Subject: New fast charger for our roadside sites

Hello,

We run charging sites beside highways in North America and need our own outdoor DC fast charging station with two cables, each with a CCS1 plug. Drivers won't queue for slow posts, and our present units close completely after one electronic fault.

One 800 V car should get at least 150 kW. Two cars at once should get at least 75 kW each. Batteries run from 200 to 900 V. One fault in the power electronics must not close the station, and one technician should put it right in 30 minutes. Opening any door must cut the output.

Our foundations are cast: four M16 anchors, 660 mm apart across and 350 mm front to back, with the supply rising between them (480 V ±10%, three phases, neutral and earth, 185 mm² phase cores, 35 kA fault current). A wall may stand 200 mm behind. Both sides and the front have 1 m free. Without plugs and cables, the cabinet may be 1150 mm wide, 650 mm deep and 2500 mm high, because of our canopies. Our truck crane lifts 500 kg.

A plug must reach a car's socket 2.5 m out from the cabinet's side and 0.9 m up. Stowed cables must hang clear of the ground, and a driver should draw one out with one hand. Nothing a driver has to touch should be above 1220 mm, for wheelchair users.

Expect rain, snow, road salt and -25 to 45 °C; the enclosure must meet Type 3R.

We plan 800 stations a year at a works cost below 30,000 dollars. The maker we have in mind has its own machining, sheet-metal, welding, painting and electrical assembly shops, and regular suppliers for castings, extrusions, mouldings, formed plastics, springs, windings, circuit boards and switchgear.

Please send us a proposal.

Regards,
Head of Site Equipment

---

**Power first, because it sets the box**

One large converter would be simplest, but a single fault in it closes the station. I split the power into equal modules, in two groups that bridging contactors can join. Six modules of 25 kW would give exactly 75 kW an outlet, and only 125 kW in all with one dead. Six of 30 kW give 90 kW an outlet, 180 kW to one car, and still 150 kW with one dead.

Batteries from 200 to 900 V are awkward. A single output stage for 1000 V and 83 A would be an 83 kVA stage in a 30 kW module. Each module therefore gets two 500 V outputs, which relays put in parallel or in series. Two halves of 42 A need about half the silicon. The price is that above 500 V, in series, a module gives 42 A at most.

At 96% efficiency, 180 kW draws 187.5 kW, or 226 A at 480 V and 251 A at 10% undervoltage. A 330 A contactor covers that by rating. A standard 300 A breaker may carry only 80% continuously, 240 A. For 251 A it must be a type rated for 100%, or the modules must draw less at undervoltage. Its derating in the warm cabinet has to be worked out. The loss is 7.5 kW.

**Which way the modules face**

A wall may stand 200 mm behind, so air can't leave at the back. It enters on the left, passes through the modules and is drawn out on the right by four fans. At 1500 m³/h it warms by about 16 K. Each side door has 0.139 m² of slots, so the air passes them at 3 m/s. Louvres and a filter mat behind the slots stop rain.

Modules facing the front would be more familiar. But a module is 440 long, its socket and bus need 88 behind it, and the switchgear needs about 200: 728 mm before any door, against 650 allowed. Turned sideways and stood on edge in pairs, the modules and their rack take 186 of the depth and leave a front room for switchgear. They slide in from the left, into blind-mating sockets, and two screws hold each. The rack has eight bays. The two spare ones are blanked, and are no upgrade as wired: eight modules would draw 301 A.

The rear bus is copper 20 x 6 on a 34 pitch. If the breaker lets 30 kA peak through, the bars push apart with 2e-7 × 0.866 × 30,000² / 0.034 = 4.6 kN/m. Between fixings 548 apart that bends them to 290 MPa or more, too much for soft copper. Glass-polyester combs cut the span to 183 and the stress to under 40 MPa.

**Getting the cable off the ground**

An uncooled cable with 70 mm² cores is to carry 250 A. It sheds 250² × 0.0175 / 70 = 16 W a metre from each when cold, and about 20 at 90 °C. Whether it bears that for long on a day of 45 °C isn't shown; if not, the current must drop or the cores must grow. A liquid-cooled one would be thinner, but needs a pump and a cooler at every station. The cost limit decides against it. The price is that a 400 V car gets 100 kW at most.

Each cable has 5.3 m outside the cabinet at 2.2 kg/m, nearly 12 kg. On a plain hook the driver would carry that and drop it in the slush. A swinging boom under a 2.5 m canopy would sweep where van roofs pass. I use a sprung rope drum on each side wall, under a moulded hood, that holds the cable by a clamp. The body is 800 wide and each hood stands out 120, within 1150.

The clamp travels 1200, or 4.3 turns at 280 of rope a turn. The spring gives 0.5 N m a turn and is wound 9 turns at home: 4.5 N m at 44.5 radius is 101 N, against about 87 N of cable and clamp. Fully out it pulls 149 N. Its strip, 70 x 0.65, then sees 6 × 6650 / (70 × 0.65²) = 1350 MPa, so its life needs testing.

Below, the front corners slant by 25 degrees. The holsters sit in these slants, so the plugs point partly forward, towards the driver.

**Body, doors and one key**

Four posts and two roof rails of 40 x 40 x 3 tube carry the load, with a 2 mm steel skin welded round them. A 3 mm skin over roughly 6 m² would add 47 kg and bring 448 kg to 495. Two M12 eyes take 2200 N each on a vertical pull. They sit diagonally, within 38 mm of a post's axis, so the lift goes almost straight down the posts. The plinth has four 18 mm holes on the given anchor pattern, and the floor has 40 mm holes above them for a socket.

The upper front is 728 wide over its fascia and the lower front only 657, so one hinge line can't serve both. I use two front doors. One key opens the lower door. Behind it hangs the handle that frees the screen door, and behind that stand the handles of the side doors. Four door switches and the stop button lie in series; any of them drops the AC contactor and all DC contactors. Clear shields cover the bare lugs and links that stay live ahead of the AC contactor.

**How 800 a year shapes the pieces**

Press tools for panels of this size don't suit 800 bodies, so the skin is laser cut, folded, welded and powder coated. The side doors have 787 slots each and are turret punched. One door serves both sides, which makes 1600 alike. The fascia is 3 mm polycarbonate, vacuum formed; an injection mould 1270 long would burden the cost. It sits on 2 mm foam tape, because over 50 K it moves 1.5 mm against the steel at the outermost tapes.

Hoods, holster bowls and cups are moulded in ASA, which stands sunlight unpainted. The plug shells are flame-retardant polycarbonate, and the insert and latch are glass-filled nylon. SAE J1772 and IEC 62196-3 fix the plug's face. Bus bars are sawn from flat copper, drilled and tinned.

Breakers, contactors, fuses, meters, fans, screen, reader, hinges, glands and semiconductor packs are bought.

**Order of assembly**

Plinth and body are welded, coated and bolted together. Holsters, glands, retractors and hoods follow, then the side doors, while their hinge screws can still be reached from inside. Bus and rack go in through the open side doors, then the modules. The control plate comes ready wired from the bench, and its feeders are bolted to the bus before the mains plate closes the way. Fans, plugs and cables, shields and front doors finish it.

**Check against the brief**

- Power to one car: met by rating, 180 kW from 720 V up. Two cars: 90 kW each from 360 to 500 V and from 720 V up. Missed below 300 V, where 250 A gives less than 75 kW (a 200 V battery gets 50 kW), and between 500 and 600 V, where an outlet's three modules give only 125 A. Module outputs must give 50 A to close the second gap: 3 × 50 × 500 V = 75 kW. Their packs, windings and cooling are still to be checked for this fifth more current. Is the first gap acceptable, or worth liquid-cooled cables and larger modules? Range 150 to 1000 V, to be tested.
- One fault: missed. A failed module leaves 150 kW unless it blocks the CAN bus that all share, and a fault in the shared main board, the sensing board or any of the three 12 V supplies would still stop the station. Each outlet needs control boards, a CAN bus and 12 V supplies of its own, and either set must be able to hold the AC contactor in and run the fans alone; their room and cost have to be worked out. A fault in the AC contactor or the control transformer would stop the station too, but like the main breaker they are not power electronics, and stay single. The 30-minute swap is to be tested.
- Doors cut the output: met by the switch chain, to be proved on the first unit.
- Size: met. 1040 wide over the hoods, 569 deep over the rear screw heads, 2192 high over the eyes.
- Mass: to be tested. The design figure is 448 kg; the first cabinet must be weighed. A vertical pull on both eyes needs a spreader beam, whose mass counts towards the 500 kg.
- Anchors: met, with holes 660 by 350 apart. Supply: met by rating at 480 V, but open at 10% undervoltage until the breaker or the draw is changed; the 35 kA withstand is to be tested.
- Wall behind: met. A side door swung fully open reaches 150 behind the cabinet. A module needs about 490 beside it and the screen door about 660 in front, both within the free 1 m.
- Reach: met. With the clamp fully down, the straight line to the socket is 2433, and the cable beyond the clamp is 2850.
- Stowed cables clear of the ground: to be tested. The front loop comes close to it, so its length has to be worked out anew together with the reach.
- One-handed draw: missed for want of a brake, and the pull is to be tested. Fully out, much of the cable rests on the ground and no longer balances the 149 N. Let go there, the clamp could fly up into a face: each drum needs a brake that limits its speed, and room for it.
- Nothing above 1220: missed, by the stop button at 1427. The holsters fill the slanted corners below it, so its new place under 1220, and the way of its wires, have to be worked out; it goes lower still by as much as the foundation stands above the ground. The plugs comply. The screen, 132 high, may have its middle at 1220 − 66 = 1154 at most. It sits at 1120, with the card reader below it at 920, so both comply on a foundation up to 34 above the ground. How high do yours stand?
- Type 3R and -25 to 45 °C: to be tested.
- Cost: not costed; a priced parts list must first show it below 30,000 dollars. Uncooled cables, air cooling, folded panels, the formed fascia and the shared side door serve it.

There is one more weakness. The cables bend tighter than three times their diameter, 111 mm: I estimate 96 at rest and as little as 56 in the right one's front loop as things move. They must also be lifted aside before a side door opens fully. Both need a trial with the real cable. Bend guides and new loop lengths must first keep every radius to 111 or more, or cores and insulation may break. Makers often ask for five diameters or more where a cable moves; if the chosen one's does, that limit replaces the 111.

**Cables that whip and kink, a stop button out of reach**

None of the changes called for above is in the model that follows. All of them hold up its release.

design.py (build123d, millimetres) builds the pieces and their assembly, and ends with product, the parts list, where each made piece names the folder of its shop programs. Its other words: bodies: what moves as one, the first standing still; joins: how the copies of a body hold; joints: a tree, each at 0 in the pose drawn; stops: copies that meet at the end of a range; couples: gears, screws, belts and cables; followers: pushed along until they touch; springs: their two ends; cables: drawn only; order: each copy with the way it comes from, and how far; show: about six seconds of the product at work; stands: false if it is held, hung or bolted down; mounted: what a wall, door or bench holds; yearly: how many are made in a year; spec: the ratings, loads, sizes and flows of such a product; drives: what moves each axis; tools: tool points with their payload; harnesses: wires and cables with their ends, holds and runs, cut to length. Part 1 of 8:

FILE: design.py
"""180 kW DC fast charger with two CCS1 cables.

x runs from the back panel to the front, z up. The left side (-y) takes air in, the right side blows it out.
"""

from functools import cache
from math import cos, pi, radians, sin, sqrt, tan

from build123d import *
from build123d.topology import SkipClean


X, Y, Z = Vector(1, 0, 0), Vector(0, 1, 0), Vector(0, 0, 1)
BOTH = (-1, 1)  # left, right
CLEAR = {3: 3.4, 4: 4.5, 5: 5.5, 6: 6.6, 8: 9, 10: 11, 12: 13.5}  # clearance holes
CLINCH = {4: (5.4, 7.9), 5: (6.4, 8.7)}  # self-clinching nuts: hole, body
FLANGE_NUTS = {6: (10, 6, 14.2, 1.1), 8: (13, 8, 17.9, 1.2)}  # DIN 6923: across flats, height; flange and its thickness
WASHER_M5 = (5.3, 10, 1)  # ISO 7089
BOLTS = {6: (10, 4, 12, 1.6), 8: (13, 5.3, 16, 1.6), 10: (16, 6.4, 20, 2), 12: (18, 7.5, 24, 2.5)}  # across flats, head; washer and its thickness

# Body
T = 2  # sheet of body and doors; all bends have an inside radius of one thickness
HALF = 400
HEIGHT = 2135
CREST, ROOF_ANGLE, ROOF_X = 270, 10, 497
EAVE = HEIGHT - (HALF - CREST) * tan(radians(ROOF_ANGLE))
SEAM_X = 360  # between side wall and cheek
SIDE_X = SEAM_X / 2  # middle of hood and cable pocket
RETURN = 25
CHEEK_X, SLANT, BEVEL = 480, 25, 30  # front corner, slant of cheek and bevel, width of the bevel
SLOPE = tan(radians(SLANT))
FRONT_X = 494
WAIST = (CHEEK_X - SEAM_X) / (1 / SLOPE - SLOPE)  # the front narrows by this on each side
WAIST_Z, WAIST_H, WAIST_ANGLE, WAIST_R = 1150, 360, 15, 330
WAIST_LOW, WAIST_TOP = WAIST_Z - WAIST_H / 2, WAIST_Z + WAIST_H / 2
LOW_HALF = HALF - WAIST
TRIM_FROM, TRIM_TO, TRIM_T, TRIM_TOP = 9, 28, 2, 2105
POCKET_HALF, POCKET_DEPTH, POCKET_TOP = 126, 54, 368
SCOOP_R, SCOOP_TILT, SCOOP_TOP, SCOOP_REACH = 39, 20, 357, 56  # the gland stands this far in from its seat's upper edge
CUP_X, CUP_Z, CUP_HOLE, CUP_DEPTH, CUP_WALL = 420, 1427, 80, 30, 2
CUP_RIM, CUP_FLOOR, STOP_HOLE = 45, 26, 22.5
EYES = [(52, -255), (308, 255)]
EYE_SEAL = (12.7, 22, 1.5)
ANTENNA = (260, 175)

# Plinth
PLINTH_H, SOLE_T, PLINTH_T, FLOOR_T = 118, 10, 4, 3
FLOOR_Z = PLINTH_H + FLOOR_T
COVER_SCREWS = [(s * 350, z) for s in BOTH for z in (25, 89)]
ANCHORS = [(x, s * 330) for x in (45, 395) for s in BOTH]  # for M16
ANCHOR_ACCESS, DECK_NUT = 40, (12, 19, 10)  # the hole over an anchor passes a socket of 24
FLOOR_BOLTS = [(x, s * 310) for x in (100, 340) for s in BOTH]
INLET = (395, 130)  # middle of the gland plate
INLET_SCREWS = [(a * 70, b * 110) for a in BOTH for b in BOTH]
INLET_WINDOW, INLET_PLATE, INLET_SEAL = (120, 200), (160, 240), (2, 1.7)  # the gasket, free and squeezed
MAINS_GLAND_Y, DATA_GLAND_Y = 20, -65

# Frame
TUBE, TUBE_WALL, TUBE_R = 40, 3, 5
POST_Y, POST_DX = 255, 114.5
POST_FACE = POST_Y + TUBE / 2
FIX_DX = 104  # screws of rack, bus and fan tray, from the middle of the air way
RACK_FIX, BUS_FIX = (-600, -300, 300, 600), (-600, -52, 52, 600)
STIFFENER_Z = (300, 820, 1400, 1900)
BOSS_D, BOSS_PLAY, EYE_THREAD, RAIL_VENT = 25, 0.2, 12, 6
BEARER_LEG, BEARER_WALL = 30, 3
CORE_D, CORE_X, CORE_Y, CORE_PITCH = 13.3, 342, 315.5, 29  # the two 70 mm2 cores of a charging cable, on their way up
CLEAT, CLEAT_Z, CLEAT_T = (53, 30, 26), (530, 650, 980), 3
STRAP_X, STRAP_Y, STRAP_Z, STRAP_DROP, FLOOR_STUD = 19, (225, 278), (520, 1920), 150, (450, -165)  # earth studs
STUD_FLANGE, STUD_L = 1.5, {6: 11, 8: 15}

# Doors
VENT_X, VENT_Z = 156, 1110  # middle of the air way
VENT_W, VENT_H, DOOR_DEPTH, GAP = 335, 1404, 20, 3
JAMB_Y = HALF - RETURN
DOOR_ROOM = RETURN - T  # from a jamb to the inside of its door
SLOT_W, SLOT_L, SLOT_PITCH, ROW_PITCH, SLOT_COLUMNS, SLOT_ROWS = 5, 37, 8.5, 42.3, 25, 31
HINGE_L, HINGE_D, HINGE_STAND, CORNER_STAND = 80, 10, 8, 21
HINGES = {"Hinge": HINGE_STAND, "Screen hinge": HINGE_STAND, "Corner hinge": CORNER_STAND}  # from the jamb to the pin
HINGE_SCREWS = [(13, -25), (13, 25)]
VENT_HINGES = (-575, 0, 575)
VENT_SWING, FRONT_SWING = 115, 100
VENT_OPENING = (236, 1350)
VENT_COLLAR, WEEP = (VENT_OPENING[0], VENT_OPENING[1] + 20), 15  # the jamb stands 10 over the collar's sill, which drains through a gap in the gasket
UPPER_OPENING, UPPER_Z = (516, 1176), 1452
LOWER_OPENING, LOWER_Z = (516, 616), 470
OPENING_R, COLLAR_H, COLLAR_GAP, GASKET_W, GASKET_T = 8, 16, 1, 12, 10  # the foam is squeezed by 30%
SEAL_W, SEAL_T, SEAL_GAP = 5, 3, 2  # foam seals of pins, screen and lamps
LOUVRE_W, LOUVRE_H, LOUVRE_DEPTH, LOUVRE_FOOT, MAT_T = 216, 1312, 16, 13.5, 10
LOUVRE, LOUVRE_PITCH, LOUVRES, LOUVRE_T = (190, 18, 10), 25, 50, 1
LOUVRE_STUDS = [(a * 70, b * 664) for a in BOTH for b in BOTH]
LOUVRE_SILL = (640, 651)  # below the door's middle: it slopes out to the ends of the lowest slots
FASCIA_BACK, FASCIA_X, FASCIA_LOW, FASCIA_TOP = 498, 566, 817, 2087
FASCIA_IN, FASCIA_FLAT, FASCIA_T, FASCIA_DRAFT = 36, 303, 3, 3
FASCIA_SIDE_PLAY, FASCIA_END_PLAY = 2, 3.5  # round the screen door, for the draft and for shrinking in frost
SCREEN_HINGE_Y, SCREEN_HINGES = HALF - FASCIA_IN - HINGE_D / 2, (1400, 1700, 2000)
LOWER_W, LOWER_H = 591, 686  # its top stays clear of the warm fascia
LOWER_HINGE_Y, LOWER_HINGES = (LOWER_W - HINGE_D) / 2, (-230, 230)
BEARER_T, BEARER_Z = 1.5, (1800, 2000)
BEARER_L, BEARER_CROWN, TAPE_T = 520, 60, 2  # over 50 K the fascia's ends move 1.5, a quarter of what the foam tape bears
PANEL_T = BEARER_T + TAPE_T + FASCIA_T
CARRIER_Z, CARRIER_W, CARRIER_H, FLANGE_T = 1245, 540, 750, 2
SCREEN_Z, SCREEN_GLASS, SCREEN_STUDS = 1120, (230, 132), [(a * 128, b * 60) for a in BOTH for b in BOTH]
READER_Z, READER_FACE, READER_STUDS = 920, (90, 60), [(-56, 0), (56, 0)]  # like the whole screen, within a seated user's reach of 1220
LAMPS, LAMP_FACE, LAMP_STUDS = [(s * 138, 1000) for s in BOTH], (172, 18), [(-96, 0), (96, 0)]
LAMP_BOARD, LAMP_PLUG = (206, 26), (0, 0)
SCREEN_BODY, READER_BODY, SCREEN_PORTS, PORT_Z = (240, 156, 36), (96, 64, 16), (10, 40), -11  # heights of the screen's host and network sockets; depth of all sockets

# Locks and door switches
BAR_T, BAR_LIFT, BAR_PINS, BAR_GUIDES = 3, 36, (-500, 0, 500), (-400, 400)
BAR_W, BAR_SLOT, BAR_WEDGE, BAR_WASHER = 30, 6.4, (6, 32), (8.2, 16, 0.4, 0.7)  # the disc spring: bore, diameter, strip, fitted height
VENT_BAR_X, VENT_SWITCH_X, FRONT_BAR_Y, FRONT_SWITCH_Z = 295, 323, -276, (220, 2030)
PIN_HEAD, PIN_COLLAR, PIN_HOLE, SWITCH_HOLE, SWITCH_STROKE = 13, 23, 16, 12.3, 3
SWITCH_TABS, STOP_TABS = [(0, s * 12, -24) for s in BOTH], [(a * 5, b * 4, -42) for a in BOTH for b in BOTH]
LOCK_Y, CAM_T, CAM_W, CAM_FLAT, CAM_L, CAM_RAMP = -225, 3, 20, 37, 57, 18

# Hood and retractor: x along the wall, y out from it
HOOD_LOW, HOOD_FLANK, HOOD_R, HOOD_EDGE, HOOD_WALL = 1817, 42, 122, 4, 3
HOOD_CHIN = [(0, HOOD_LOW), (55, 1897), (122, 1969)]
STRIPE_IN, STRIPE_OUT, STRIPE_TOP, STRIPE_DROP, STRIPE_H, STRIPE_PITCH, STRIPES = 96, 150, 2079, 56, 20, 30.5, 5
LENS_T, HOOD_LIGHT, LIGHT_SIZE, LIGHT_LEAD, LIGHT_CABLE, GROMMET_HOLE = 2, (75, 1980), (12, 120, 4), 70, 4.6, 10
HOOD_GATE = (12, 2.2)
TIE_X, TIE_T, TIE_HOLES = 128, 2, (12, 10)
HOOD_SCREWS = [(s * 45, 1870) for s in BOTH]
DRUM_Y, DRUM_Z, DRUM_D, DRUM_FLANGE, DRUM_HALF = 56, 2030, 86, 100, 42
DRUM_SEAT, DRUM_BORE, HUB_H, HOOK_SLOT = (18.98, 5), 17, 4, 13  # 19 N7 for a 6800 bearing
BRACKET_T, BRACKET_HALF, TONGUE_Z, WELD_NUT = 3, 52, 1966, (10, 17, 8)
TONGUE_W, SPRING_STRIP, SPRING_TURNS, DRUM_DRAFT, ROPE_TURNS = 80, (70, 0.65), 26, 0.75, 14
ARBOR_D, ARBOR_END, ARBOR_FLATS, ARBOR_THREAD, ARBOR_SLOT = 16, BRACKET_HALF - 0.2, 8, (5, 10), (2, SPRING_STRIP[0] + 3, 3.2)
BRACKET_SCREWS = [(a * 15, DRUM_Z + b * 26) for a in BOTH for b in BOTH]
ROPE_Y, ROPE_D, ROPE_TRAVEL, ROPE_LEAVES, GUIDE_Z = 78, 3, 1200, -22.5, 1949
GUIDE_HEAD, GUIDE_FLATS, GUIDE_BORE, GUIDE_HOLE = (18, 4), 17, 5, 13
GUIDE_R, GUIDE_FLARES = 8, (70, 30)  # the bore opens in arcs of so many degrees, below and above
GUIDE_SEAT, GUIDE_RELIEF = TONGUE_Z - GUIDE_Z, (7.7, 2.5)
GUIDE_L = GUIDE_SEAT + BRACKET_T + WELD_NUT[2]
ROPE_RATIO = pi * (DRUM_D + ROPE_D) / 360
CABLE_D, HANGER_Z, HANGER_TURN = 37, 1869, 22
CLAMP_L, CLAMP_SCREW, CLAMP_BOSS, CLAMP_EAR, CLAMP_NUT, CLAMP_TOP = 24, 23, 9, 24, 12, 30
CLAMP_SCREWS, CLAMP_PINCH = [(0, s * CLAMP_SCREW) for s in BOTH], 0.5

# Holster and plug: x along the J1772 axis, out of the holster's face
BOWL_ALONG, BOWL_Z, BOWL_DEPTH, BOWL_MOUTH, BOWL_FLOOR, BOWL_WALL = 85, 813, 40, (142, 220), (96, 128), 3
BOWL_STUDS = [(a * 50, b * 121) for a in BOTH for b in BOTH]
BOWL_POCKET, BOWL_POCKET_DEPTH, HOLSTER_DRAIN = [(35, -43, 18), (35, 20, 30), (11, 59, 4)], 35, (8, 1.2)
HOLSTER_PLATE, HOLSTER_T, PLUG_RISE = (82, 114), 4, 19
HOLSTER_DEPTH, HOLSTER_WALL, LEDGE_X, LEDGE_Z, TUNNEL_FLOOR = 35, 2.5, -15, 27, 24.5
HOLSTER_SLEEVE, HOLSTER_R, LEDGE_WINDOW = 3.2, 1.25, (11, 2.6)
HOLSTER_SCREWS = [(a * 33, b * 49) for a in BOTH for b in BOTH]
NOSE_D, NOSE_BORE, NOSE_L = 43.8, 35.2, 33.5  # SAE J1772
AC_PINS, PILOT_PINS, EARTH_PIN = [(-7.85, 6.8), (7.85, 6.8)], [(-10.65, -5.6), (10.65, -5.6)], [(0, -10.6)]
DC_DROP, DC_LOBE = 41, (59, 32)  # IEC 62196-3, configuration EE
NECK_W, HOLSTER_NECK, TUNNEL_TOP = 16, 36, 35
DC_PINS = [(-13.5, -DC_DROP), (13.5, -DC_DROP)]
BARREL_D, BARREL_ELBOW, BARREL_BEND, BARREL_L, BARREL_ANGLE, TAIL_R = 56, 60, 40, 160, 36, 4.5
HEAD_HALF, HEAD_BEVEL, HEAD_LOW, HEAD_TOP = 34, 10, -61.5, 12
GRIP_HALF, PLUG_TOP, HANDLE_LOW, HAND_CORNER, HAND_LOW = 14, 39, -67, (156, 21), -56.5
SHELL_WALL, SHELL_RIB, SHELL_LIP, PLUG_SCREW_SEAT, PLUG_SCREW_GRIP, PLUG_TRAVEL = 2.5, 1.3, (1.2, 1.5), 5, 10, 100
HEAD_SCREWS, HANDLE_SCREWS = [(48, 12), (58, -51.5)], [(194, 12), (247, -31)]
LATCH_PIVOT, LATCH_W, LATCH_END, LATCH_TAIL, LATCH_ROCK, LATCH_PIN_L = (60, 31.5), 9, 151, 34, 3, 26
TRIGGER_PIVOT, TRIGGER_WINDOW, TRIGGER_PULL = (168, 31), (153, 176), 12
LATCH_SPRING_X, LATCH_SPRING, LATCH_SEAT, LATCH_UNDER = 88, (7, 0.9), 17, 31
LATCH_SWITCH, LATCH_SWITCH_SIZE, LATCH_SWITCH_PEGS, LATCH_SWITCH_STROKE = (104, 22), (13, 6, 12), [(-4, -3), (4, -3)], 2.5
SHUT_OFF = 3  # lean of the openings along which cavity and core shut on each other
SLEEVE_HOLE, SLEEVE_OUT, GRIP_RIBS, GRIP_SCREW = 40, 5, (8, 18, 28), 23  # the ribs bite the cable's jacket
BOOT_D, BOOT_START = CABLE_D + 4, GRIP_RIBS[-1] - 4  # the last rib squeezes the boot

# Rack, bus and fans
MODULE = (85, 440, 300)
MODULE_DX, BAY_PITCH, BAY_ROWS, SHELF_Z, SHELF_H = 47.5, 326, 4, 470, 25
SHELF_RIB = (380, 3, 3)  # its flat top, and its height
RACK_PLAY, AIR_DUCT = 1.5, (VENT_OPENING[0] - 4, JAMB_Y + 10)  # to each post; width of the air ducts, and how far out they reach
RACK_HALF = POST_DX - TUBE / 2 - RACK_PLAY
RACK_FACE, RACK_L = -POST_FACE - T, 445
EAR_DX, EAR_DROP, SOCKET_Z, SOCKET_SCREW, SOCKET_L, SOCKET_EAR = 21, 14, 65, 25, 22, 5
SOCKET_H, SOCKET_DEPTH, SOCKET_SHOULDER, SOCKET_FLOAT, SOCKET_BUS = 114, 16.5, 6, 1.5, 17
BUS, BUS_PITCH, BUS_END, BUS_TIP = (20, 6), 34, 32, 12
SUPPORT_L, SUPPORT_W, SUPPORT_T = 2 * FIX_DX + 22, 30, 10
BUS_Y = POST_Y - TUBE / 2
COMB_Z, COMB_PLAY = (-417, -235, 235, 417), 0.4
TAP_Z = 176  # above a shelf
FEEDER_D, FEEDER_CLEATS, FEEDER_SCREWS = 16.6, (1420, 1700), [(-22.5, 0), (22.5, 0)]
FAN, FAN_T, FAN_HOLES, FAN_Z, GUARD_T = 220, 60, 85, (-450, -150, 150, 450), 2
FAN_FIX = [(a * FAN_HOLES, z + b * FAN_HOLES) for z in FAN_Z for a in BOTH for b in BOTH]
FAN_TRAY_T, FAN_LEAD, FAN_STUD = 3, (-635, 26), (-40, -590)  # the leads enter through the tray's front flange
FAN_SOCKET, FAN_SOCKET_SIZE = (68, -FAN / 2 - 9.5), (20, 19, 18)

# Power module: x across, y from its front, z up from the underside of its tray
CASE_T, CASE_H, CASE_LIP, LINER_T, DIMPLE = 1.5, 83.5, 13, 0.5, (12, 5)
CASE_SCREWS = [(s * 141.5, y) for s in BOTH for y in (90, 360)]
CASE_VENT, CASE_VENTS = (8, 56), [(10.5 * k - 15.5, 42) for k in range(15)]
MODULE_FAN, MODULE_FANS, MODULE_FAN_HOLES = (80, 38), [(81 * k, CASE_H / 2) for k in (-1, 0, 1)], [(s * 35.75, s * 35.75) for s in BOTH]
GRILLE_HOLE, GRILLE_PITCH = 9, 11
MODULE_LAMP, MODULE_LAMP_D, MODULE_LAMP_L = (127, CASE_H / 2), 6, 12
HANDLE_X, HANDLE_D, HANDLE_W, HANDLE_H, HANDLE_R = 135, 6, 68, 27, 9
INLET_PLUG, INLET_AT, INLET_FLANGE, INLET_FIX = (98, 20), (SOCKET_Z - MODULE[2] / 2, MODULE[0] / 2), 8, [(-55, 0), (55, 0)]
INLET_POLES = [14 * k - 28 for k in range(5)]  # L1, L2, L3, DC-, DC+
INLET_EARTH, INLET_BUS, BLADE, BUS_PINS = -42, 42, (2, 8), (-3, 0, 3)  # PE; CANH, CANL and their ground
PACK, PACK_SCREWS, PACK_PINS = (80, 38, 15), [(-35, 0), (35, 0)], [(15 * k - 22.5, s * 13) for s in BOTH for k in range(4)]
SINK_L, SINK_BASE, SINK_THREAD, FIN_T, FIN_H, FIN_PITCH, FINS = 76, 12, 9.2, 0.6, 35, 2, 41
SINK_W = (FINS - 1) * FIN_PITCH + FIN_T
BAFFLE_T, BAFFLE_Z, BAFFLE_REAR = 1, (12, 72), 304.5
CHOKE_CORE, CHOKE_BUILD, CHOKE_LEADS, LEAD_D, LEAD_L = (32, 51, 40), 3.5, [(0, -24), (0, 24)], 3, 3
E_CORE, E_LEG, E_WINDOW, E_GAP = (70.5, 33, 32), 22, (48, 22), 1  # E 70/33/32; the gap is between a pair's centre legs
BOBBIN, BOBBIN_WALL, BOBBIN_FLANGE, BOBBIN_BARRIER, BOBBIN_DRAFT = (47.4, 57.4), 1.7, 2, 4, 0.6
CHAMBER = E_WINDOW[1] - BOBBIN_FLANGE - BOBBIN_BARRIER / 2
PRIMARY, SECONDARY, COIL_Y = (8, 10), (10, 9), (BOBBIN_BARRIER + CHAMBER) / 2  # turns, build
COIL_LEADS = [(a * 10, s * COIL_Y) for s in BOTH for a in BOTH]  # primary, secondary

# Its two boards face each other; places are from the middle of each, as seen on its parts
POWER_BOARD, POWER_BOARD_T, POWER_BOARD_Y = (270, 340, 3), 2, 225
RECTIFIER_PACKS, CHOKES = [(-70, -40)], [(60 * k - 103, 48) for k in range(3)]
CONVERTER_PACKS, COILS = [(-91, -118), (-91, 62)], [(-97, -16), (-22, -16)]
PHASE_TAGS, OUTPUT_TAGS = [(x + 12, 157) for x, _ in CHOKES], [(100, 157), (70, 157)]
LINK_TAGS = {"Rectifier": [(2, -140), (2, -105)], "Converter": [(-36, -150), (-36, -118)]}  # minus, plus
LINK_SOCKETS, BUS_SOCKET = {"Rectifier": (31, -142), "Converter": (-15, -163)}, (18, 163)
MODULE_FAN_SOCKETS, LAMP_SOCKET = [(16, -163), (31, -153), (31, -163)], (45, -163)

# Mounting plates, as seen from the front: (y, z)
PLATE_T, PLATE_W = 3, 512
PLATE_X = VENT_X + POST_DX + TUBE / 2 + PLATE_T
PLATE_SCREW_Y, MAINS_FIX, CONTROL_FIX = 246, (190, 750), (890, 1340, 2010)
POLE_PITCH, POLES_Y = 45, 150
BREAKER_Z, BREAKER_LUG, BREAKER_SEAT, BREAKER_H, TOGGLE_PIVOT = 590, 113.5, 26, 103, 75
BREAKER_SCREWS = [(a * 22.5, b * 85) for a in BOTH for b in BOTH]
CONTACTOR_Z, CONTACTOR_LUG, CONTACTOR_SEAT = 1000, 97, 65
CONTACTOR_SCREWS = [(a * 62, b * 70) for a in BOTH for b in BOTH]
COIL_CLAMPS, MIRROR_CLAMPS = ([(-70, y, z) for y in (40, 50)] for z in (110, 60))  # of its coil and its auxiliary contact
TRANSFORMER, TRANSFORMER_SCREWS = (-130, 450), [(a * 61, b * 52) for a in BOTH for b in BOTH]
TRANSFORMER_WAYS, TRANSFORMER_BLOCK = (-40, -30, -10, 30, 40), (12, 137)  # through terminals: 230 V, 0 V, core, and the two of 480 V
SUPPLY, SUPPLY_SCREWS = (175, 1560), [(0, -106), (0, 106)]
SUPPLY_WAYS = [(x, -92, 18) for x in (-35, -25, -15, 25, 35)]  # L, N, PE, +12 V, 0 V
RAIL_Y, RAIL_Z, RAIL_L, RAIL_H, RAIL_SCREWS = -105, (660, 950, 1950), 275, 7.5, [(-125, 0), (125, 0)]
RAIL_FOOT, RAIL_SHOULDER, RAIL_STOP_W = [(17.65, 0), (17.65, -1.2), (16, -1.2), (17.65, -5)], 40, 8  # IEC 60715
CLAMP_Z, CLAMP_TIER, CLAMP_MOUTH, POLE_MOUTH = 20, 10, 6, 8  # height of the middle tier of terminals, and of each tier; mouths for small and for large wires
RAIL_DEVICES = {  # width, height, terminals a side
    "Branch breaker": (72, 68, 4), "Surge protector": (72, 64, 4), "Control breaker": (36, 68, 2), "Terminal strip": (64, 46, 8),
    "Signal strip": (56, 46, 8), "DC meter": (72, 62, 8), "Relay": (18, 62, 2), "Safety relay": (18, 62, 2), "Router": (54, 80, 3)}
ROUTER_PORTS, ROUTER_AERIAL = [(-15, -8), (3, -8)], (19, 12)  # site, screen
LUGS = {  # mm2, stud, barrel, palm, length
    "Small twin lug": (10, 6, 7, 3, 28), "Twin lug": (25, 6, 9.5, 3, 28), "Core lug": (70, 8, 15.5, 3.5, 50), "Lug M8": (95, 8, 17, 3.5, 50),
    "Feeder lug": (120, 8, 19.5, 4, 54), "Tap lug": (16, 10, 8.5, 2, 36), "Lug M10": (120, 10, 19.5, 4, 56), "Line lug": (185, 10, 24, 5, 62)}
TWIN_BARRELS = (-5, 5)
DUCT_KINDS = {"Wire duct": (40, 40, 275, 8, 20), "Narrow duct": (25, 60, 250, 6, 12.5)}  # width, depth, length, slot, pitch
DUCTS = {"mains": ("Wire duct", RAIL_Y, 570), "meters": ("Wire duct", RAIL_Y, 1050), "inner": ("Narrow duct", RAIL_Y + 35, 1873), "field": ("Narrow duct", RAIL_Y, 2025)}
DUCT_SCREWS = [(-100, 0), (100, 0)]
DUCT_BEAD = [(0, -7), (-0.6, -5), (0, -5)]  # from the tips of the fingers, into which the cover snaps
EARTH_BAR, EARTH_FIX, EARTH_STAND, PLATE_EARTH = (-105, 260), [(-115, 0), (115, 0)], 20, (-45, 885)
EARTH_WAYS = {  # from the left: what is earthed, its stud, and whether its lug points up or down
    "left cable": (6, -1), "control neutral": (6, 1), "body": (8, -1), "transformer": (6, 1), "rack": (6, -1), "bays": (6, -1),
    "control plate": (6, -1), "surge protector": (6, 1), "fan tray": (6, -1), "site": (8, 1), "right cable": (6, -1)}
EARTH_HOLES = [(20 * k - 100, stud) for k, (stud, _) in enumerate(EARTH_WAYS.values())]  # place, stud
EARTH_BAR_SIZE, LINK_BAR = (255, 25, 5), (25, 5)
SHIELD_T, SHIELD_H, SHIELD_FOOT, MAINS_SHIELD, DC_SHIELD = 2, 106, 16, 74, 122  # the last two: half widths
SHIELD_START, TAP_NOTCH = 85, (172, 9, 66)  # from the breaker's middle
LINE_SHIELD_FIX, LINK_SHIELD_FIX, DC_SHIELD_FIX = ([(s * (half + SHIELD_FOOT / 2), y) for y in rows for s in BOTH]
                                                   for half, rows in ((MAINS_SHIELD, [175]), (MAINS_SHIELD, [125, 315]), (DC_SHIELD, [235])))
AC_WINDOW, DC_WINDOW, WINDOW_R, BUS_LEAD = ((POLES_Y, 1270), 140, 110), ((-70, 1815), 250, 80), 15, (80, 1815)

# Power controller: x across, y up, z out from the plate
CONTROLLER, BOX_HALF, BOX_END, BOX_L, BOX_H, BOX_WALL = (-70, 1500), 138, 165, 410, 170, 140
BOX_SCREWS = [(a * 65, b * 195) for a in BOTH for b in BOTH]
LANES, BAR_Z, DC_BAR = (-100, -30, 30, 100), 72, (20, 5)  # A+, B+, B-, A-
TERMINAL_Y, BLOCK_Y, BLOCK_T, BLOCK_LIFT, BLOCK_SCREWS, BLOCK_THREAD = 190, 158, 12, 12, (22, 52), 14
FUSE_Y, FUSE_HOLES, OUTLET_Y, BRIDGE = 2, 50, -100, (65, 112)
RELAY_D, RELAY_POLES, RELAY_FEET = 54, 16, 34
DECK_Z, DECK_SCREW, LID_SCREW, LID_T = 104, (120, 119), (156, 132), 1.5
DECK_SLOT, DECK_SLOTS = (64, 14), [(s * 60, -20) for s in BOTH]  # for sense and coil leads
BOARD_Z, BOARD_T, BOARD_R, LOOM_Z = DECK_Z + 10, 1.6, 2, 148
ENTRIES, ENTRY_RIM = [(s * 100, LOOM_Z) for s in BOTH], 8  # two slots like the deck's in each wall, through which the plugs pass
MAIN_BOARD, SENSE_BOARD, AUX_SUPPLY = (230, 150, 5), (110, 110, 3), (50, 100, 2)  # width, height, screws along the width
MAIN_PLACE, SENSE_PLACE, AUX_PLACES, AUX_HEADER = (0, 64), (-60, -84), [(32, -84), (90, -84)], (44.5, 11)
MAIN_SOCKETS = {"cabinet": (-72, 60), "host": (0, 60), "supply": (56, 60), "modules": (72, 60), "link": (-100, -60), "chain": (-20, -60), "backup": (98, -60)}
SENSE_SOCKETS = {"link": (-40, -40), "left meter": (-13, -40), "right meter": (3, -40), "pilots": (32, -40), "supply": (45, -28)}
COIL_SOCKETS, FAN_SOCKETS = ([(x, -60) for x in row] for row in ((-76, -54, 54, 76, -65, 65), (43, 33)))
VOLTAGE_SOCKETS, VOLTAGE_LEADS = [(x, 39) for x in (-36, -12, 12, 36)], (-82, -52, -44, -36)
SHUNT_TAPS = [(0, s * (FUSE_HOLES - 19)) for s in BOTH]
BOX_FANS, BOX_FAN_HOLES, BOX_FAN_LEAD = [(-40, 50), (-112, 50)], [(-25, -25), (25, 25)], (-76, 92)

# What holds the wiring
SOCKETS = {"JST XA 3": (10.2, 6.8, 5), "JST XH 4": (12.7, 6.1, 5), "JST VH 2": (8.3, 8.9, 7), "JST VH 5": (20.1, 8.9, 7), "RJ45": (11.9, 8.4, 14),
           "pluggable 3.81 4": (16.4, 8, 6), "pluggable 5.08 3": (15.7, 9, 8)}  # of bought units: width, height, depth
BOX_GROMMET, PLATE_GROMMET, BUS_CABLE_D = 16, 22, 4.8  # holes for grommets; the cable that one of them grips
RJ45_LATCH = 1.2  # its plug stands this far off the middle of the mouth
TIE_SLOT, TIE_ROOM, UPRIGHT, LEVEL = (3, 7), 6, 0, -90  # a cable tie passes two slots, which stand this much further apart than its bundle is thick
MAINS_TIES = {  # the bundle's diameter, the way it runs, and the places of its ties
    "neutral": (7, UPRIGHT, [(51, 400), (51, 620)]), "pilots": (7, UPRIGHT, [(39, 300), (39, 520), (39, 760)]),
    "right cable": (12, LEVEL, [(200, 205), (85, 205)]), "fan tray": (5, LEVEL, [(200, 177), (20, 177)]),
    "transformer": (6, UPRIGHT, [(-155, 345)]), "bonds": (8, UPRIGHT, [(y, 182) for y in (-125, -105, -85)])}
FEEDER_Y = 44
CONTROL_TIES = {
    "signals": (10, UPRIGHT, [(-224, z) for z in (1125, 1280, 1500, 1720, 1820)]), "left cable": (12, LEVEL, [(-215, 881), (-125, 881)]),
    "supplies": (10, UPRIGHT, [(108, z) for z in (1830, 1745, 1560)]), "coil": (5, UPRIGHT, [(76, 1345), (66, 1150)]),
    "meters": (7, UPRIGHT, [(-135, 1270), (-5, 1270), (-135, 1140)]),
    "feeders": (30, UPRIGHT, [(FEEDER_Y, 1014), (FEEDER_Y, 1200)]), "feeder ends": (15, UPRIGHT, [(CONTROLLER[0] + x, 1720) for x in LANES[::-3]])}
BEARER_TIES = {"feeders": (30, UPRIGHT, [(FEEDER_Y, 16)]), "plate bond": (8, UPRIGHT, [(-85, 16)]), "bonds": (8, LEVEL, [(y, 16) for y in (-165, -60, 110)])}
BEARER_TIE_HOLE = 5
LID_TIES = {"feeders": (15, UPRIGHT, [(k * BUS_PITCH, 330) for k in (1, 2)]), "bus": (5, UPRIGHT, [(1.5 * BUS_PITCH, 412)])}
SHELF_TIES = {"earth": (9, UPRIGHT, [(0, 100)])}
FAN_TIES = {"plug": (7, LEVEL, [(x, FAN_LEAD[0]) for x in (-65, 35)])}
FLANGE_TIES = {"fans": (7, LEVEL, [(z + s * 45, 78) for z in FAN_Z[:-1] for s in BOTH])}
DECK_TIES = {"link": (5, UPRIGHT, [(-119, -60)])}
WALL_TIES = {"12 V": (5, UPRIGHT, [(100, 80)]), "230 V": (8, UPRIGHT, [(15, 80)])}
TIE_RAIL, TIE_RAIL_Z = (276, 322), (255, 2005)  # welded to the outside of each front post: from and to in x, and in z
RAIL_TIES = {"all": (12, UPRIGHT, [(306, z) for z in range(280, 2000, 100)])}
CROSS_RAIL, CROSS_RAIL_Z = (540, 48), 2067  # across the front posts, over the control plate
CROSS_TIES = {"body": (7, LEVEL, [(y, CROSS_RAIL_Z - 12) for y in (215, 110, 10, -85, -215)]), "door": (9, LEVEL, [(y, CROSS_RAIL_Z + 11) for y in (65, -70)])}
LOOM_BRACKET, BRACKET_TIES = (60, 30, 20), {name: (10, turn, [(45, 0)]) for name, turn in (("frame", UPRIGHT), ("door", LEVEL))}  # leg, width, foot
LOOM_FRAME, LOOM_DOOR = (150, 2062), (220, 1290)  # the screen door's loom hangs between these, clear of the collar through the whole swing
CORE_SHELF, CORE_SHELF_AT, CORE_SHELF_SCREWS = (160, 85, 24), (-3, 1098), [(-26, 14), (10, 14)]  # leg, width, foot; it bears the cores that cross the cabinet
CORE_TIES = {"cores": (13, UPRIGHT, [(52, -28), (116, 28), (141, 28)])}  # left minus, right minus, right plus
CLIP_BASE, CLIP_H = (19, 1.5), 4.5
DOOR_CLIPS = [(-80, 1027, LEVEL), (165, 1027, LEVEL), (LOOM_DOOR[0], 1220, UPRIGHT)]
COIL_CLIPS = [(s * BRIDGE[0], 30) for s in BOTH]


# Sketches and features

def plan(z=0):
    """Sketch plane (x, y), facing up."""
    return Plane.XY.offset(z)


def front(x=0):
    """Sketch plane (y, z), facing +x."""
    return Plane.YZ.offset(x)


def side(y=0):
    """Sketch plane (x, z), facing -y."""
    return Plane.XZ.offset(-y)


def corners(a, b):
    return [(i * a, j * b) for i in BOTH for j in BOTH]


def about(centre, points):
    return [(centre[0] + u, centre[1] + v) for u, v in points]


def round_each(centres, points, shift=0):
    return [p for u, v in centres for p in about((u, v + shift), points)]


def symmetric(points, axis=0):
    """Half an outline, followed by its mirror image in that coordinate."""
    return points + [tuple(-v if k == axis else v for k, v in enumerate(p)) for p in reversed(points) if p[axis]]


def outline(on, points):
    """A face through corners (u, v) or (u, v, radius)."""
    with BuildSketch(on) as sketch:
        Polygon(*[p[:2] for p in points], align=None)
        for u, v, radius in (p for p in points if len(p) > 2):
            fillet(sketch.vertices().sort_by_distance((u, v, 0))[0], radius)
    return sketch.sketch


def oblong(on, w, h, r=0, at=((0, 0),)):
    with BuildSketch(on) as sketch:
        with Locations(*at):
            if 2 * r == w == h:
                Circle(w / 2)
            elif 2 * r >= min(w, h):
                SlotOverall(max(w, h), min(w, h), rotation=90 * (h > w))
            elif r:
                RectangleRounded(w, h, r)
            else:
                Rectangle(w, h)
    return sketch.sketch


def circles(on, d, at=((0, 0),)):
    with BuildSketch(on) as sketch:
        with Locations(*at):
            Circle(d / 2)
    return sketch.sketch


def hexagon(on, flats):
    with BuildSketch(on) as sketch:
        RegularPolygon(flats / 2, 6, major_radius=False)
    return sketch.sketch


def prism(on, points, length, mode=Mode.ADD):
    extrude(outline(on, points), length, dir=on.z_dir, mode=mode)


def fold(on, points, t, length, r=None):
    """A folded sheet: one face runs through the points, the metal lies to their left."""
    r, line = r or t, [Vector(p) for p in points]
    normals = [Z.cross(b - a).normalized() for a, b in zip(line, line[1:])]
    near, far = [], []
    for p, before, after in zip(line, normals[:1] + normals, normals + normals[-1:]):
        q, turn = p + (before + after) * t / (1 + before.dot(after)), before.cross(after).Z
        radii = ((), ()) if abs(turn) < 1e-9 else ((r + t,), (r,)) if turn > 0 else ((r,), (r + t,))
        near.append((p.X, p.Y, *radii[0]))
        far.append((q.X, q.Y, *radii[1]))
    prism(on, near + far[::-1], length)


def emboss(on, w, length, high, t, at):
    """Ribs or round dimples with a flat top of that size, raised from a sheet whose upper face lies in the plane."""
    for z, mode in ((0, Mode.ADD), (-t, Mode.SUBTRACT)):
        extrude(oblong(on.offset(z), w + 2 * high, length + 2 * high, w / 2 + high, at), high, taper=45, mode=mode)


def tray(on, w, h, depth, t):
    """A sheet w x h over its four flanges, with relieved corners; it opens along the plane's normal."""
    for across, wide, long in ((on.x_dir, w, h), (on.y_dir, h, w)):
        section = Plane(on.origin, across, across.cross(on.z_dir))
        fold(section.offset(2.5 * t - long / 2), [(-wide / 2, depth), (-wide / 2, 0), (wide / 2, 0), (wide / 2, depth)], t, long - 5 * t)
        legs = [(s * (wide - t) / 2, (depth + 2.5 * t) / 2) for s in BOTH]
        extrude(oblong(section, t, depth - 2.5 * t, at=legs), long / 2 - t - 0.3, both=True)


def hat(crown, depth, foot, t, length):
    """A hat section along x, with its feet on z = 0."""
    fold(front(-length / 2), symmetric([(crown / 2 + foot, t), (crown / 2, t), (crown / 2, depth)]), t, length)


def slab(on, w, h, t, r=0, at=((0, 0),)):
    extrude(oblong(on, w, h, r, at), t)


def rods(on, d, length, at=((0, 0),)):
    extrude(circles(on, d, at), length)


def holes(on, d, depth, at=((0, 0),)):
    extrude(circles(on, d, at), depth, mode=Mode.SUBTRACT)


def windows(on, w, h, depth, r=0, at=((0, 0),)):
    extrude(oblong(on, w, h, r, at), depth, mode=Mode.SUBTRACT)


def tie_points(d, turn, places):
    """The two slots of each tie round such a bundle."""
    return round_each(places, [(0, s * (d + TIE_ROOM) / 2) if turn else (s * (d + TIE_ROOM) / 2, 0) for s in BOTH])


def tie_slots(on, bundles, depth):
    for d, turn, places in bundles.values():
        windows(on, *(TIE_SLOT[::-1] if turn else TIE_SLOT), depth, TIE_SLOT[0] / 2, tie_points(d, turn, places))


def socket_mouth(on, kind, at):
    """For that plug, in a face whose outward normal is the plane's."""
    w, h, depth = SOCKETS[kind]
    windows(on, w, h, -depth, at=at)


def turned(profile):
    """A body of revolution about z, from corners (radius, z)."""
    revolve(outline(Plane.XZ, profile), Axis.Z)


def edges_on(part, on):
    """The edges of a part that lie in that plane."""
    return part.edges().filter_by(lambda edge: all(abs(on.to_local_coords(edge @ t).Z) < 1e-4 for t in (0, 0.3, 1)))


def inside_corners(part, on):
    return edges_on(part, on).filter_by(lambda edge: edge.is_interior)


def other_hand(piece):
    with BuildPart() as part:
        add(piece)
        mirror(about=Plane.XZ, mode=Mode.REPLACE)
    return part.part


# The shape of the front

def bevel_x(y):
    """The front corners lie in one plane on each side, from the plinth to the roof."""
    return CHEEK_X + (HALF - y) * SLOPE


def waist_line(inset=0):
    """The two corners (y, z) of the front's edge, lower first; WAIST_R rounds them."""
    rise = WAIST / 2 / tan(radians(WAIST_ANGLE))
    return [(LOW_HALF - inset, WAIST_Z - rise), (HALF - inset, WAIST_Z + rise)]


def narrowing(z):
    """How far the front's edge lies inside the side wall at that height."""
    if z < WAIST_Z:
        return WAIST - narrowing(2 * WAIST_Z - z)
    angle, corner = radians(WAIST_ANGLE), waist_line()[1][1]
    run = max(corner + WAIST_R * tan(angle / 2) - z, 0)
    return WAIST_R - sqrt(WAIST_R**2 - run**2) if run < WAIST_R * sin(angle) else (corner - z) * tan(angle)


def goblet(inset, low, top, r):
    """The front's outline (y, z), inset from its edges."""
    return symmetric([(LOW_HALF - inset, low, r), *[(*p, WAIST_R) for p in waist_line(inset)], (HALF - inset, top, r)])


def waist_band(on, rear, fore, low, top):
    """A face between two edges, each a function of the narrowing."""
    start, end = max(low, WAIST_LOW), min(top, WAIST_TOP)
    heights = [start + (end - start) * k / 16 for k in range(17)]
    with BuildSketch(on) as sketch:
        with BuildLine():
            for edge in (rear, fore):
                Spline([(edge(narrowing(z)), z) for z in heights])
                for a, b in ((low, start), (end, top)):
                    if b > a:
                        Line((edge(narrowing(a)), a), (edge(narrowing(b)), b))
            for z in (low, top):
                Line((rear(narrowing(z)), z), (fore(narrowing(z)), z))
        make_face()
    return sketch.sketch


SIN, COS = sin(radians(SLANT)), cos(radians(SLANT))
CHEEK_PLANE = Plane((SEAM_X, HALF, 0), (COS, -SIN, 0), (-SIN, -COS, 0))  # right side; both planes face inward
BEVEL_PLANE = Plane((CHEEK_X, HALF, 0), (SIN, -COS, 0), (-COS, -SIN, 0))
ROOF_LINE = [(HALF, EAVE), (CREST, HEIGHT), (0, HEIGHT)]
ROOF_UP = Vector(0, sin(radians(ROOF_ANGLE)), cos(radians(ROOF_ANGLE)))
ROOF_PLANE = Plane((SIDE_X, HALF, EAVE), X, ROOF_UP)
NOSE = [(SEAM_X, HALF), (bevel_x(LOW_HALF), LOW_HALF), (bevel_x(LOW_HALF - BEVEL), LOW_HALF - BEVEL)]
POCKET = symmetric([(POCKET_HALF, 0), (POCKET_HALF - POCKET_DEPTH, -POCKET_DEPTH)])
SEAT_EDGE = Plane((0, SCOOP_TOP - POCKET_TOP, SCOOP_TOP), X, -Z).rotated((SCOOP_TILT, 0, 0))  # y inward, z along the cable
GLAND_PLANE = SEAT_EDGE.shift_origin(SEAT_EDGE.from_local_coords((0, SCOOP_REACH)))


def footprint(pockets=True):
    notch = [(SIDE_X + u, HALF + v) for u, v in POCKET] if pockets else []
    return symmetric([*NOSE[::-1], *notch, (0, HALF)], axis=1)


def gable(half):
    """The underside of the roof (y, z), from right to left."""
    drop = T / cos(radians(ROOF_ANGLE))
    return symmetric([(half, HEIGHT - drop - (half - CREST) * tan(radians(ROOF_ANGLE))), (CREST, HEIGHT - drop)])


def tie_holes(way):
    """Screws of the tie plates in the roof (-1) or in the hood (1)."""
    return [(a * TIE_X + b * TIE_HOLES[0], way * TIE_HOLES[1]) for a in BOTH for b in BOTH]


# Plinth

def make_plinth_sole():
    with BuildPart() as part:
        prism(plan(), footprint(pockets=False), SOLE_T)
        windows(plan(), 380, 540, SOLE_T, 20, [(270, 0)])
        holes(plan(), 18, SOLE_T, ANCHORS)
    return part.part


def make_plinth_side():
    with BuildPart() as part:
        fold(plan(), symmetric([(SIDE_X - T, -65), (SIDE_X - T, 0), *POCKET[:2]]), PLINTH_T, PLINTH_H - SOLE_T - PLINTH_T)
        for s in BOTH:
            holes(front(s * SIDE_X), 6, -s * (T + PLINTH_T), [(y - HALF, z - SOLE_T) for y, z in COVER_SCREWS if y > 0])
    return part.part

def make_plinth_front():
    with BuildPart() as part:
        fold(plan(), symmetric(NOSE, axis=1)[::-1], PLINTH_T, PLINTH_H - SOLE_T - PLINTH_T)
    return part.part


def make_plinth_deck():
    with BuildPart() as part:
        prism(plan(), footprint(), PLINTH_T)
        windows(plan(), 410, 560, PLINTH_T, 20, [(270, 0)])
        holes(plan(), CLEAR[12], PLINTH_T, FLOOR_BOLTS)
        holes(plan(), ANCHOR_ACCESS + 4, PLINTH_T, ANCHORS)
    return part.part


def make_plinth_cover():
    with BuildPart() as part:
        slab(front(), 2 * (HALF - T), PLINTH_H - SOLE_T - PLINTH_T - 1, T, 2, [(0, (PLINTH_H + SOLE_T - PLINTH_T) / 2)])
        holes(front(), CLEAR[6], T, COVER_SCREWS)
    return part.part


# Welded body

def make_floor():
    with BuildPart() as part:
        prism(plan(), footprint(), FLOOR_T)
        holes(plan(), CLEAR[12], FLOOR_T, FLOOR_BOLTS)
        holes(plan(), ANCHOR_ACCESS, FLOOR_T, ANCHORS)
        windows(plan(), *INLET_WINDOW, FLOOR_T, 10, [INLET])
        holes(plan(), 5, FLOOR_T, about(INLET, INLET_SCREWS))
    return part.part


def square_tube(on, length):
    slab(on, TUBE, TUBE, length, TUBE_R)
    windows(on, TUBE - 2 * TUBE_WALL, TUBE - 2 * TUBE_WALL, length, TUBE_R - TUBE_WALL)


def make_post(hand=0):
    """The rear post, or with hand -1 or 1 the left or right front post, which is also tapped for the mounting plates."""
    with BuildPart() as part:
        square_tube(plan(FLOOR_Z), HEIGHT - T - TUBE - FLOOR_Z)
        shift = FIX_DX - POST_DX if hand else POST_DX - FIX_DX
        holes(side(TUBE / 2), 5, TUBE, [(shift, VENT_Z + z) for z in sorted({*RACK_FIX, *BUS_FIX})])
        if hand:
            holes(front(), 6, TUBE, [(hand * (PLATE_SCREW_Y - POST_Y), z) for z in MAINS_FIX + CONTROL_FIX])
    return part.part


def make_roof_rail(eye_x):
    with BuildPart() as part:
        square_tube(front(T), FRONT_X - 2 * T)
        holes(plan(-TUBE / 2), BOSS_D, TUBE, [(eye_x, 0)])
        holes(plan(), RAIL_VENT, -TUBE, [(SIDE_X, 0)])
    return part.part


def make_eye_boss():
    with BuildPart() as part:
        rods(plan(), BOSS_D - BOSS_PLAY, -TUBE)
        chamfer(part.edges().filter_by(GeomType.CIRCLE), 1)
        holes(plan(), EYE_THREAD, -TUBE)
    return part.part


def make_rack_bearer():
    leg, wall = BEARER_LEG, BEARER_WALL
    with BuildPart() as part:
        prism(side(BUS_Y), [(0, 0), (leg, 0), (leg, wall), (wall, wall), (wall, leg), (0, leg)], 2 * BUS_Y)
        for bundle in BEARER_TIES.values():
            holes(front(), BEARER_TIE_HOLE, wall, tie_points(*bundle))
    return part.part


def make_cleat_bracket():
    """Stands on the inside of a jamb, and carries the clamp that takes the weight of the DC cores off their lugs."""
    face = CORE_X - CLEAT[2] / 2
    with BuildPart() as part:
        fold(plan(-CLEAT[1] / 2), [(face, CORE_Y - CLEAT[0] / 2), (face, JAMB_Y - T), (face - 17, JAMB_Y - T)], CLEAT_T, CLEAT[1])
        holes(front(face), 6, -CLEAT_T, [(CORE_Y, 0)])
    return part.part


def make_tie_rail():
    """The 230 V wiring is tied to its inside, signals and earth wires to its outside."""
    (rear, fore), (low, top) = TIE_RAIL, TIE_RAIL_Z
    with BuildPart() as part:
        slab(plan(), fore - rear, top - low, T, 5, [((rear + fore) / 2, (low + top) / 2)])
        tie_slots(plan(), RAIL_TIES, T)
    return part.part


def make_cross_rail():
    with BuildPart() as part:
        slab(plan(), *CROSS_RAIL, T, 5, [(0, CROSS_RAIL_Z)])
        tie_slots(plan(), CROSS_TIES, T)
    return part.part


def make_loom_bracket():
    """Its foot stands on x = 0; the loom lies on z = 0, along the leg or across it."""
    leg, w, foot = LOOM_BRACKET
    with BuildPart() as part:
        fold(side(w / 2), [(leg, 0), (0, 0), (0, -foot)], T, w)
        fillet(part.edges().filter_by(Axis.Z).group_by(Axis.X)[-1], 5)
        tie_slots(plan(), BRACKET_TIES, -T)
    return part.part


def make_core_shelf():
    """Its foot stands on x = 0; the cores lie across it on z = 0."""
    (leg, w, foot), t = CORE_SHELF, PLATE_T
    with BuildPart() as part:
        fold(side(w / 2), [(0, foot), (0, -t), (leg, -t)], t, w)
        fillet(part.edges().filter_by(Axis.Z).group_by(Axis.X)[-1], 5)
        tie_slots(plan(), CORE_TIES, -t)
        holes(front(), CLEAR[5], t, CORE_SHELF_SCREWS)
    return part.part


def make_back_panel():
    low, top = VENT_Z - VENT_H / 2 - GAP, VENT_Z + VENT_H / 2 + GAP
    with BuildPart() as part:
        prism(front(), symmetric([(HALF - T, FLOOR_Z), (HALF - T, low), (JAMB_Y, low), (JAMB_Y, top), (HALF - T, top), *gable(HALF - T)[:2]]), T)
    return part.part


def make_back_stiffener():
    with BuildPart() as part:
        hat(50, VENT_X - POST_DX - TUBE / 2 - T, 18, T, 660)
    return part.part


@cache
def make_right_wall():
    with BuildPart() as part:
        fold(plan(FLOOR_Z), [(SEAM_X, JAMB_Y), (SEAM_X, HALF), (0, HALF)], T, EAVE - T * ROOF_UP.Z - FLOOR_Z)
        windows(side(HALF), 2 * (VENT_W + GAP), VENT_H + 2 * GAP, T, GAP, [(0, VENT_Z)])
        windows(side(HALF), 2 * (POCKET_HALF - T), 2 * (POCKET_TOP - T), T, at=[(SIDE_X, 0)])
        holes(side(HALF), CLEAR[5], T, about((SIDE_X, 0), BRACKET_SCREWS))
        holes(side(HALF), CLEAR[4], T, about((SIDE_X, 0), HOOD_SCREWS))
        holes(side(HALF), GROMMET_HOLE, T, [(SIDE_X + LIGHT_LEAD, DRUM_Z)])
    return part.part


def make_left_wall():
    return other_hand(make_right_wall())


@cache
def make_right_jamb():
    back, edge, end = JAMB_Y - T, VENT_W + GAP + T, VENT_H / 2 + GAP + T
    with BuildPart() as part:
        fold(front(T), symmetric([(HALF - T, end), (back, end)], axis=1), T, edge - 3.5 * T)
        fold(plan(2.5 * T - end), [(T, back), (edge, back), (edge, HALF - T)], T, 2 * end - 5 * T)
        windows(side(JAMB_Y), *VENT_OPENING, T, OPENING_R, [(VENT_X, 0)])
        holes(side(JAMB_Y), CLEAR[5], T, [p for z in VENT_HINGES for p in about((HINGE_D / 2, z), HINGE_SCREWS)])
        holes(side(JAMB_Y), PIN_HOLE, T, [(VENT_BAR_X, z) for z in BAR_PINS])
        holes(side(JAMB_Y), CLINCH[5][0], T, [(VENT_BAR_X, z) for z in BAR_GUIDES])
        holes(side(JAMB_Y), SWITCH_HOLE, T, [(VENT_SWITCH_X, 0)])
    return part.part


def make_left_jamb():
    return other_hand(make_right_jamb())


def make_collar(w, h):
    """The gutter round a door's opening, bent from flat bar, with an open joint at the bottom."""
    with BuildPart() as part:
        slab(plan(), w + 2 * T, h + 2 * T, COLLAR_H, OPENING_R + T)
        windows(plan(), w, h, COLLAR_H, OPENING_R)
        windows(plan(), COLLAR_GAP, 4 * T, COLLAR_H, at=[(0, -h / 2)])
    return part.part


def make_cable_pocket():
    half, top, slant, relief = POCKET_HALF - POCKET_DEPTH, POCKET_TOP - POCKET_DEPTH, (POCKET_DEPTH - T) * sqrt(2), 2
    flare, lean = POCKET_DEPTH - T, sin(radians(SCOOP_TILT))
    crossing = side(-POCKET_DEPTH).intersect(Axis(GLAND_PLANE.location)).Z  # of the cable's axis with the back
    with BuildPart() as part:
        fold(plan(FLOOR_Z), symmetric([(half + flare, -T), (half, -POCKET_DEPTH)]), T, top - relief - FLOOR_Z)
        fold(front(relief - half), [(-POCKET_DEPTH, FLOOR_Z), (-POCKET_DEPTH, top), (-T, top + flare)], T, 2 * (half - relief))
        wing = Plane((half, -POCKET_DEPTH, top), X + Y, X - Y)  # the flanges widen to meet in mitres
        brow = Plane((half, -POCKET_DEPTH, top), Y + Z, Y - Z)
        mitre = [(relief, -relief), (slant, -relief), (slant, flare - 0.2), (relief, relief / sqrt(2) - 0.2)]
        prism(wing, mitre, T)
        prism(brow, mitre, -T)
        split(bisect_by=Plane.YZ)
        mirror(about=Plane.YZ)
        with BuildSketch(side(-POCKET_DEPTH)), Locations((0, crossing)):
            Ellipse(SCOOP_R + T, SCOOP_R / lean + T * lean)
        extrude(amount=T, mode=Mode.SUBTRACT)
        edge = SCOOP_TOP + T * sin(radians(45 - SCOOP_TILT)) / sqrt(2)
        prism(front(-SCOOP_R - T), [(edge - POCKET_TOP + s * flare, edge - s * flare) for s in BOTH] + [(-POCKET_DEPTH - T, crossing), (-POCKET_DEPTH, crossing)], 2 * (SCOOP_R + T), Mode.SUBTRACT)
    return part.part


def seat_outline(r):
    with BuildSketch(GLAND_PLANE) as sketch:
        Circle(r)
        Rectangle(2 * r, SCOOP_REACH, align=(Align.CENTER, Align.MAX))
    return sketch.sketch


def make_gland_scoop():
    """A rolled trough, let into the pocket, in which the charging cable leaves."""
    with BuildPart() as hollow:
        extrude(seat_outline(SCOOP_R), POCKET_TOP)
        prism(front(-POCKET_HALF), [(0, POCKET_TOP), (-POCKET_DEPTH, POCKET_TOP - POCKET_DEPTH), (-POCKET_DEPTH, -POCKET_TOP), (POCKET_TOP, 0)], 2 * POCKET_HALF, Mode.SUBTRACT)
    with BuildPart() as part:
        thicken(hollow.faces().filter_by(lambda face: abs(face.normal_at().dot(GLAND_PLANE.z_dir)) < 0.01), T)
    return part.part


def make_gland_seat():
    with BuildPart() as part:
        extrude(seat_outline(SCOOP_R + T), -T)
        holes(GLAND_PLANE, 50.3, -T)  # gland hole M50
    return part.part


@cache
def make_right_upper_cheek():
    end = HALF - BEVEL
    with BuildPart() as part:
        fold(plan(WAIST_TOP), [(bevel_x(end), end), (CHEEK_X, HALF), (SEAM_X, HALF), (SEAM_X, JAMB_Y)], T, HEIGHT - WAIST_TOP)
        split(bisect_by=ROOF_PLANE.offset(-T), keep=Keep.BOTTOM)
        holes(side(HALF), CUP_HOLE, T, [(CUP_X, CUP_Z)])
    return part.part


def make_left_upper_cheek():
    return other_hand(make_right_upper_cheek())


@cache
def make_right_lower_cheek():
    with BuildPart() as part:
        fold(plan(FLOOR_Z), [(FRONT_X - T, LOW_HALF - BEVEL), *NOSE[::-1], (SEAM_X, JAMB_Y)], T, WAIST_LOW - FLOOR_Z)
        windows(CHEEK_PLANE, *BOWL_MOUTH, T, 12, [(BOWL_ALONG, BOWL_Z)])
        holes(CHEEK_PLANE, 4, T, about((BOWL_ALONG, BOWL_Z), BOWL_STUDS))  # flush studs under the paint
    return part.part


def make_left_lower_cheek():
    return other_hand(make_right_lower_cheek())


@cache
def make_right_waist_side():
    """The upper cheek rolls inward, and runs out along a crease on the slanted lower cheek."""
    with BuildPart() as part:
        fold(front(SEAM_X), [(LOW_HALF, WAIST_LOW), *waist_line(), (HALF, WAIST_TOP)], T, 160, WAIST_R - T / 2)
        edges = waist_band(side(), lambda d: SEAM_X + 0.1 + d / SLOPE, lambda d: bevel_x(HALF - d) - 1.4, WAIST_LOW + 40, WAIST_TOP)
        extrude(edges, HALF + 1, dir=Y, mode=Mode.INTERSECT)
    return part.part


def make_left_waist_side():
    return other_hand(make_right_waist_side())
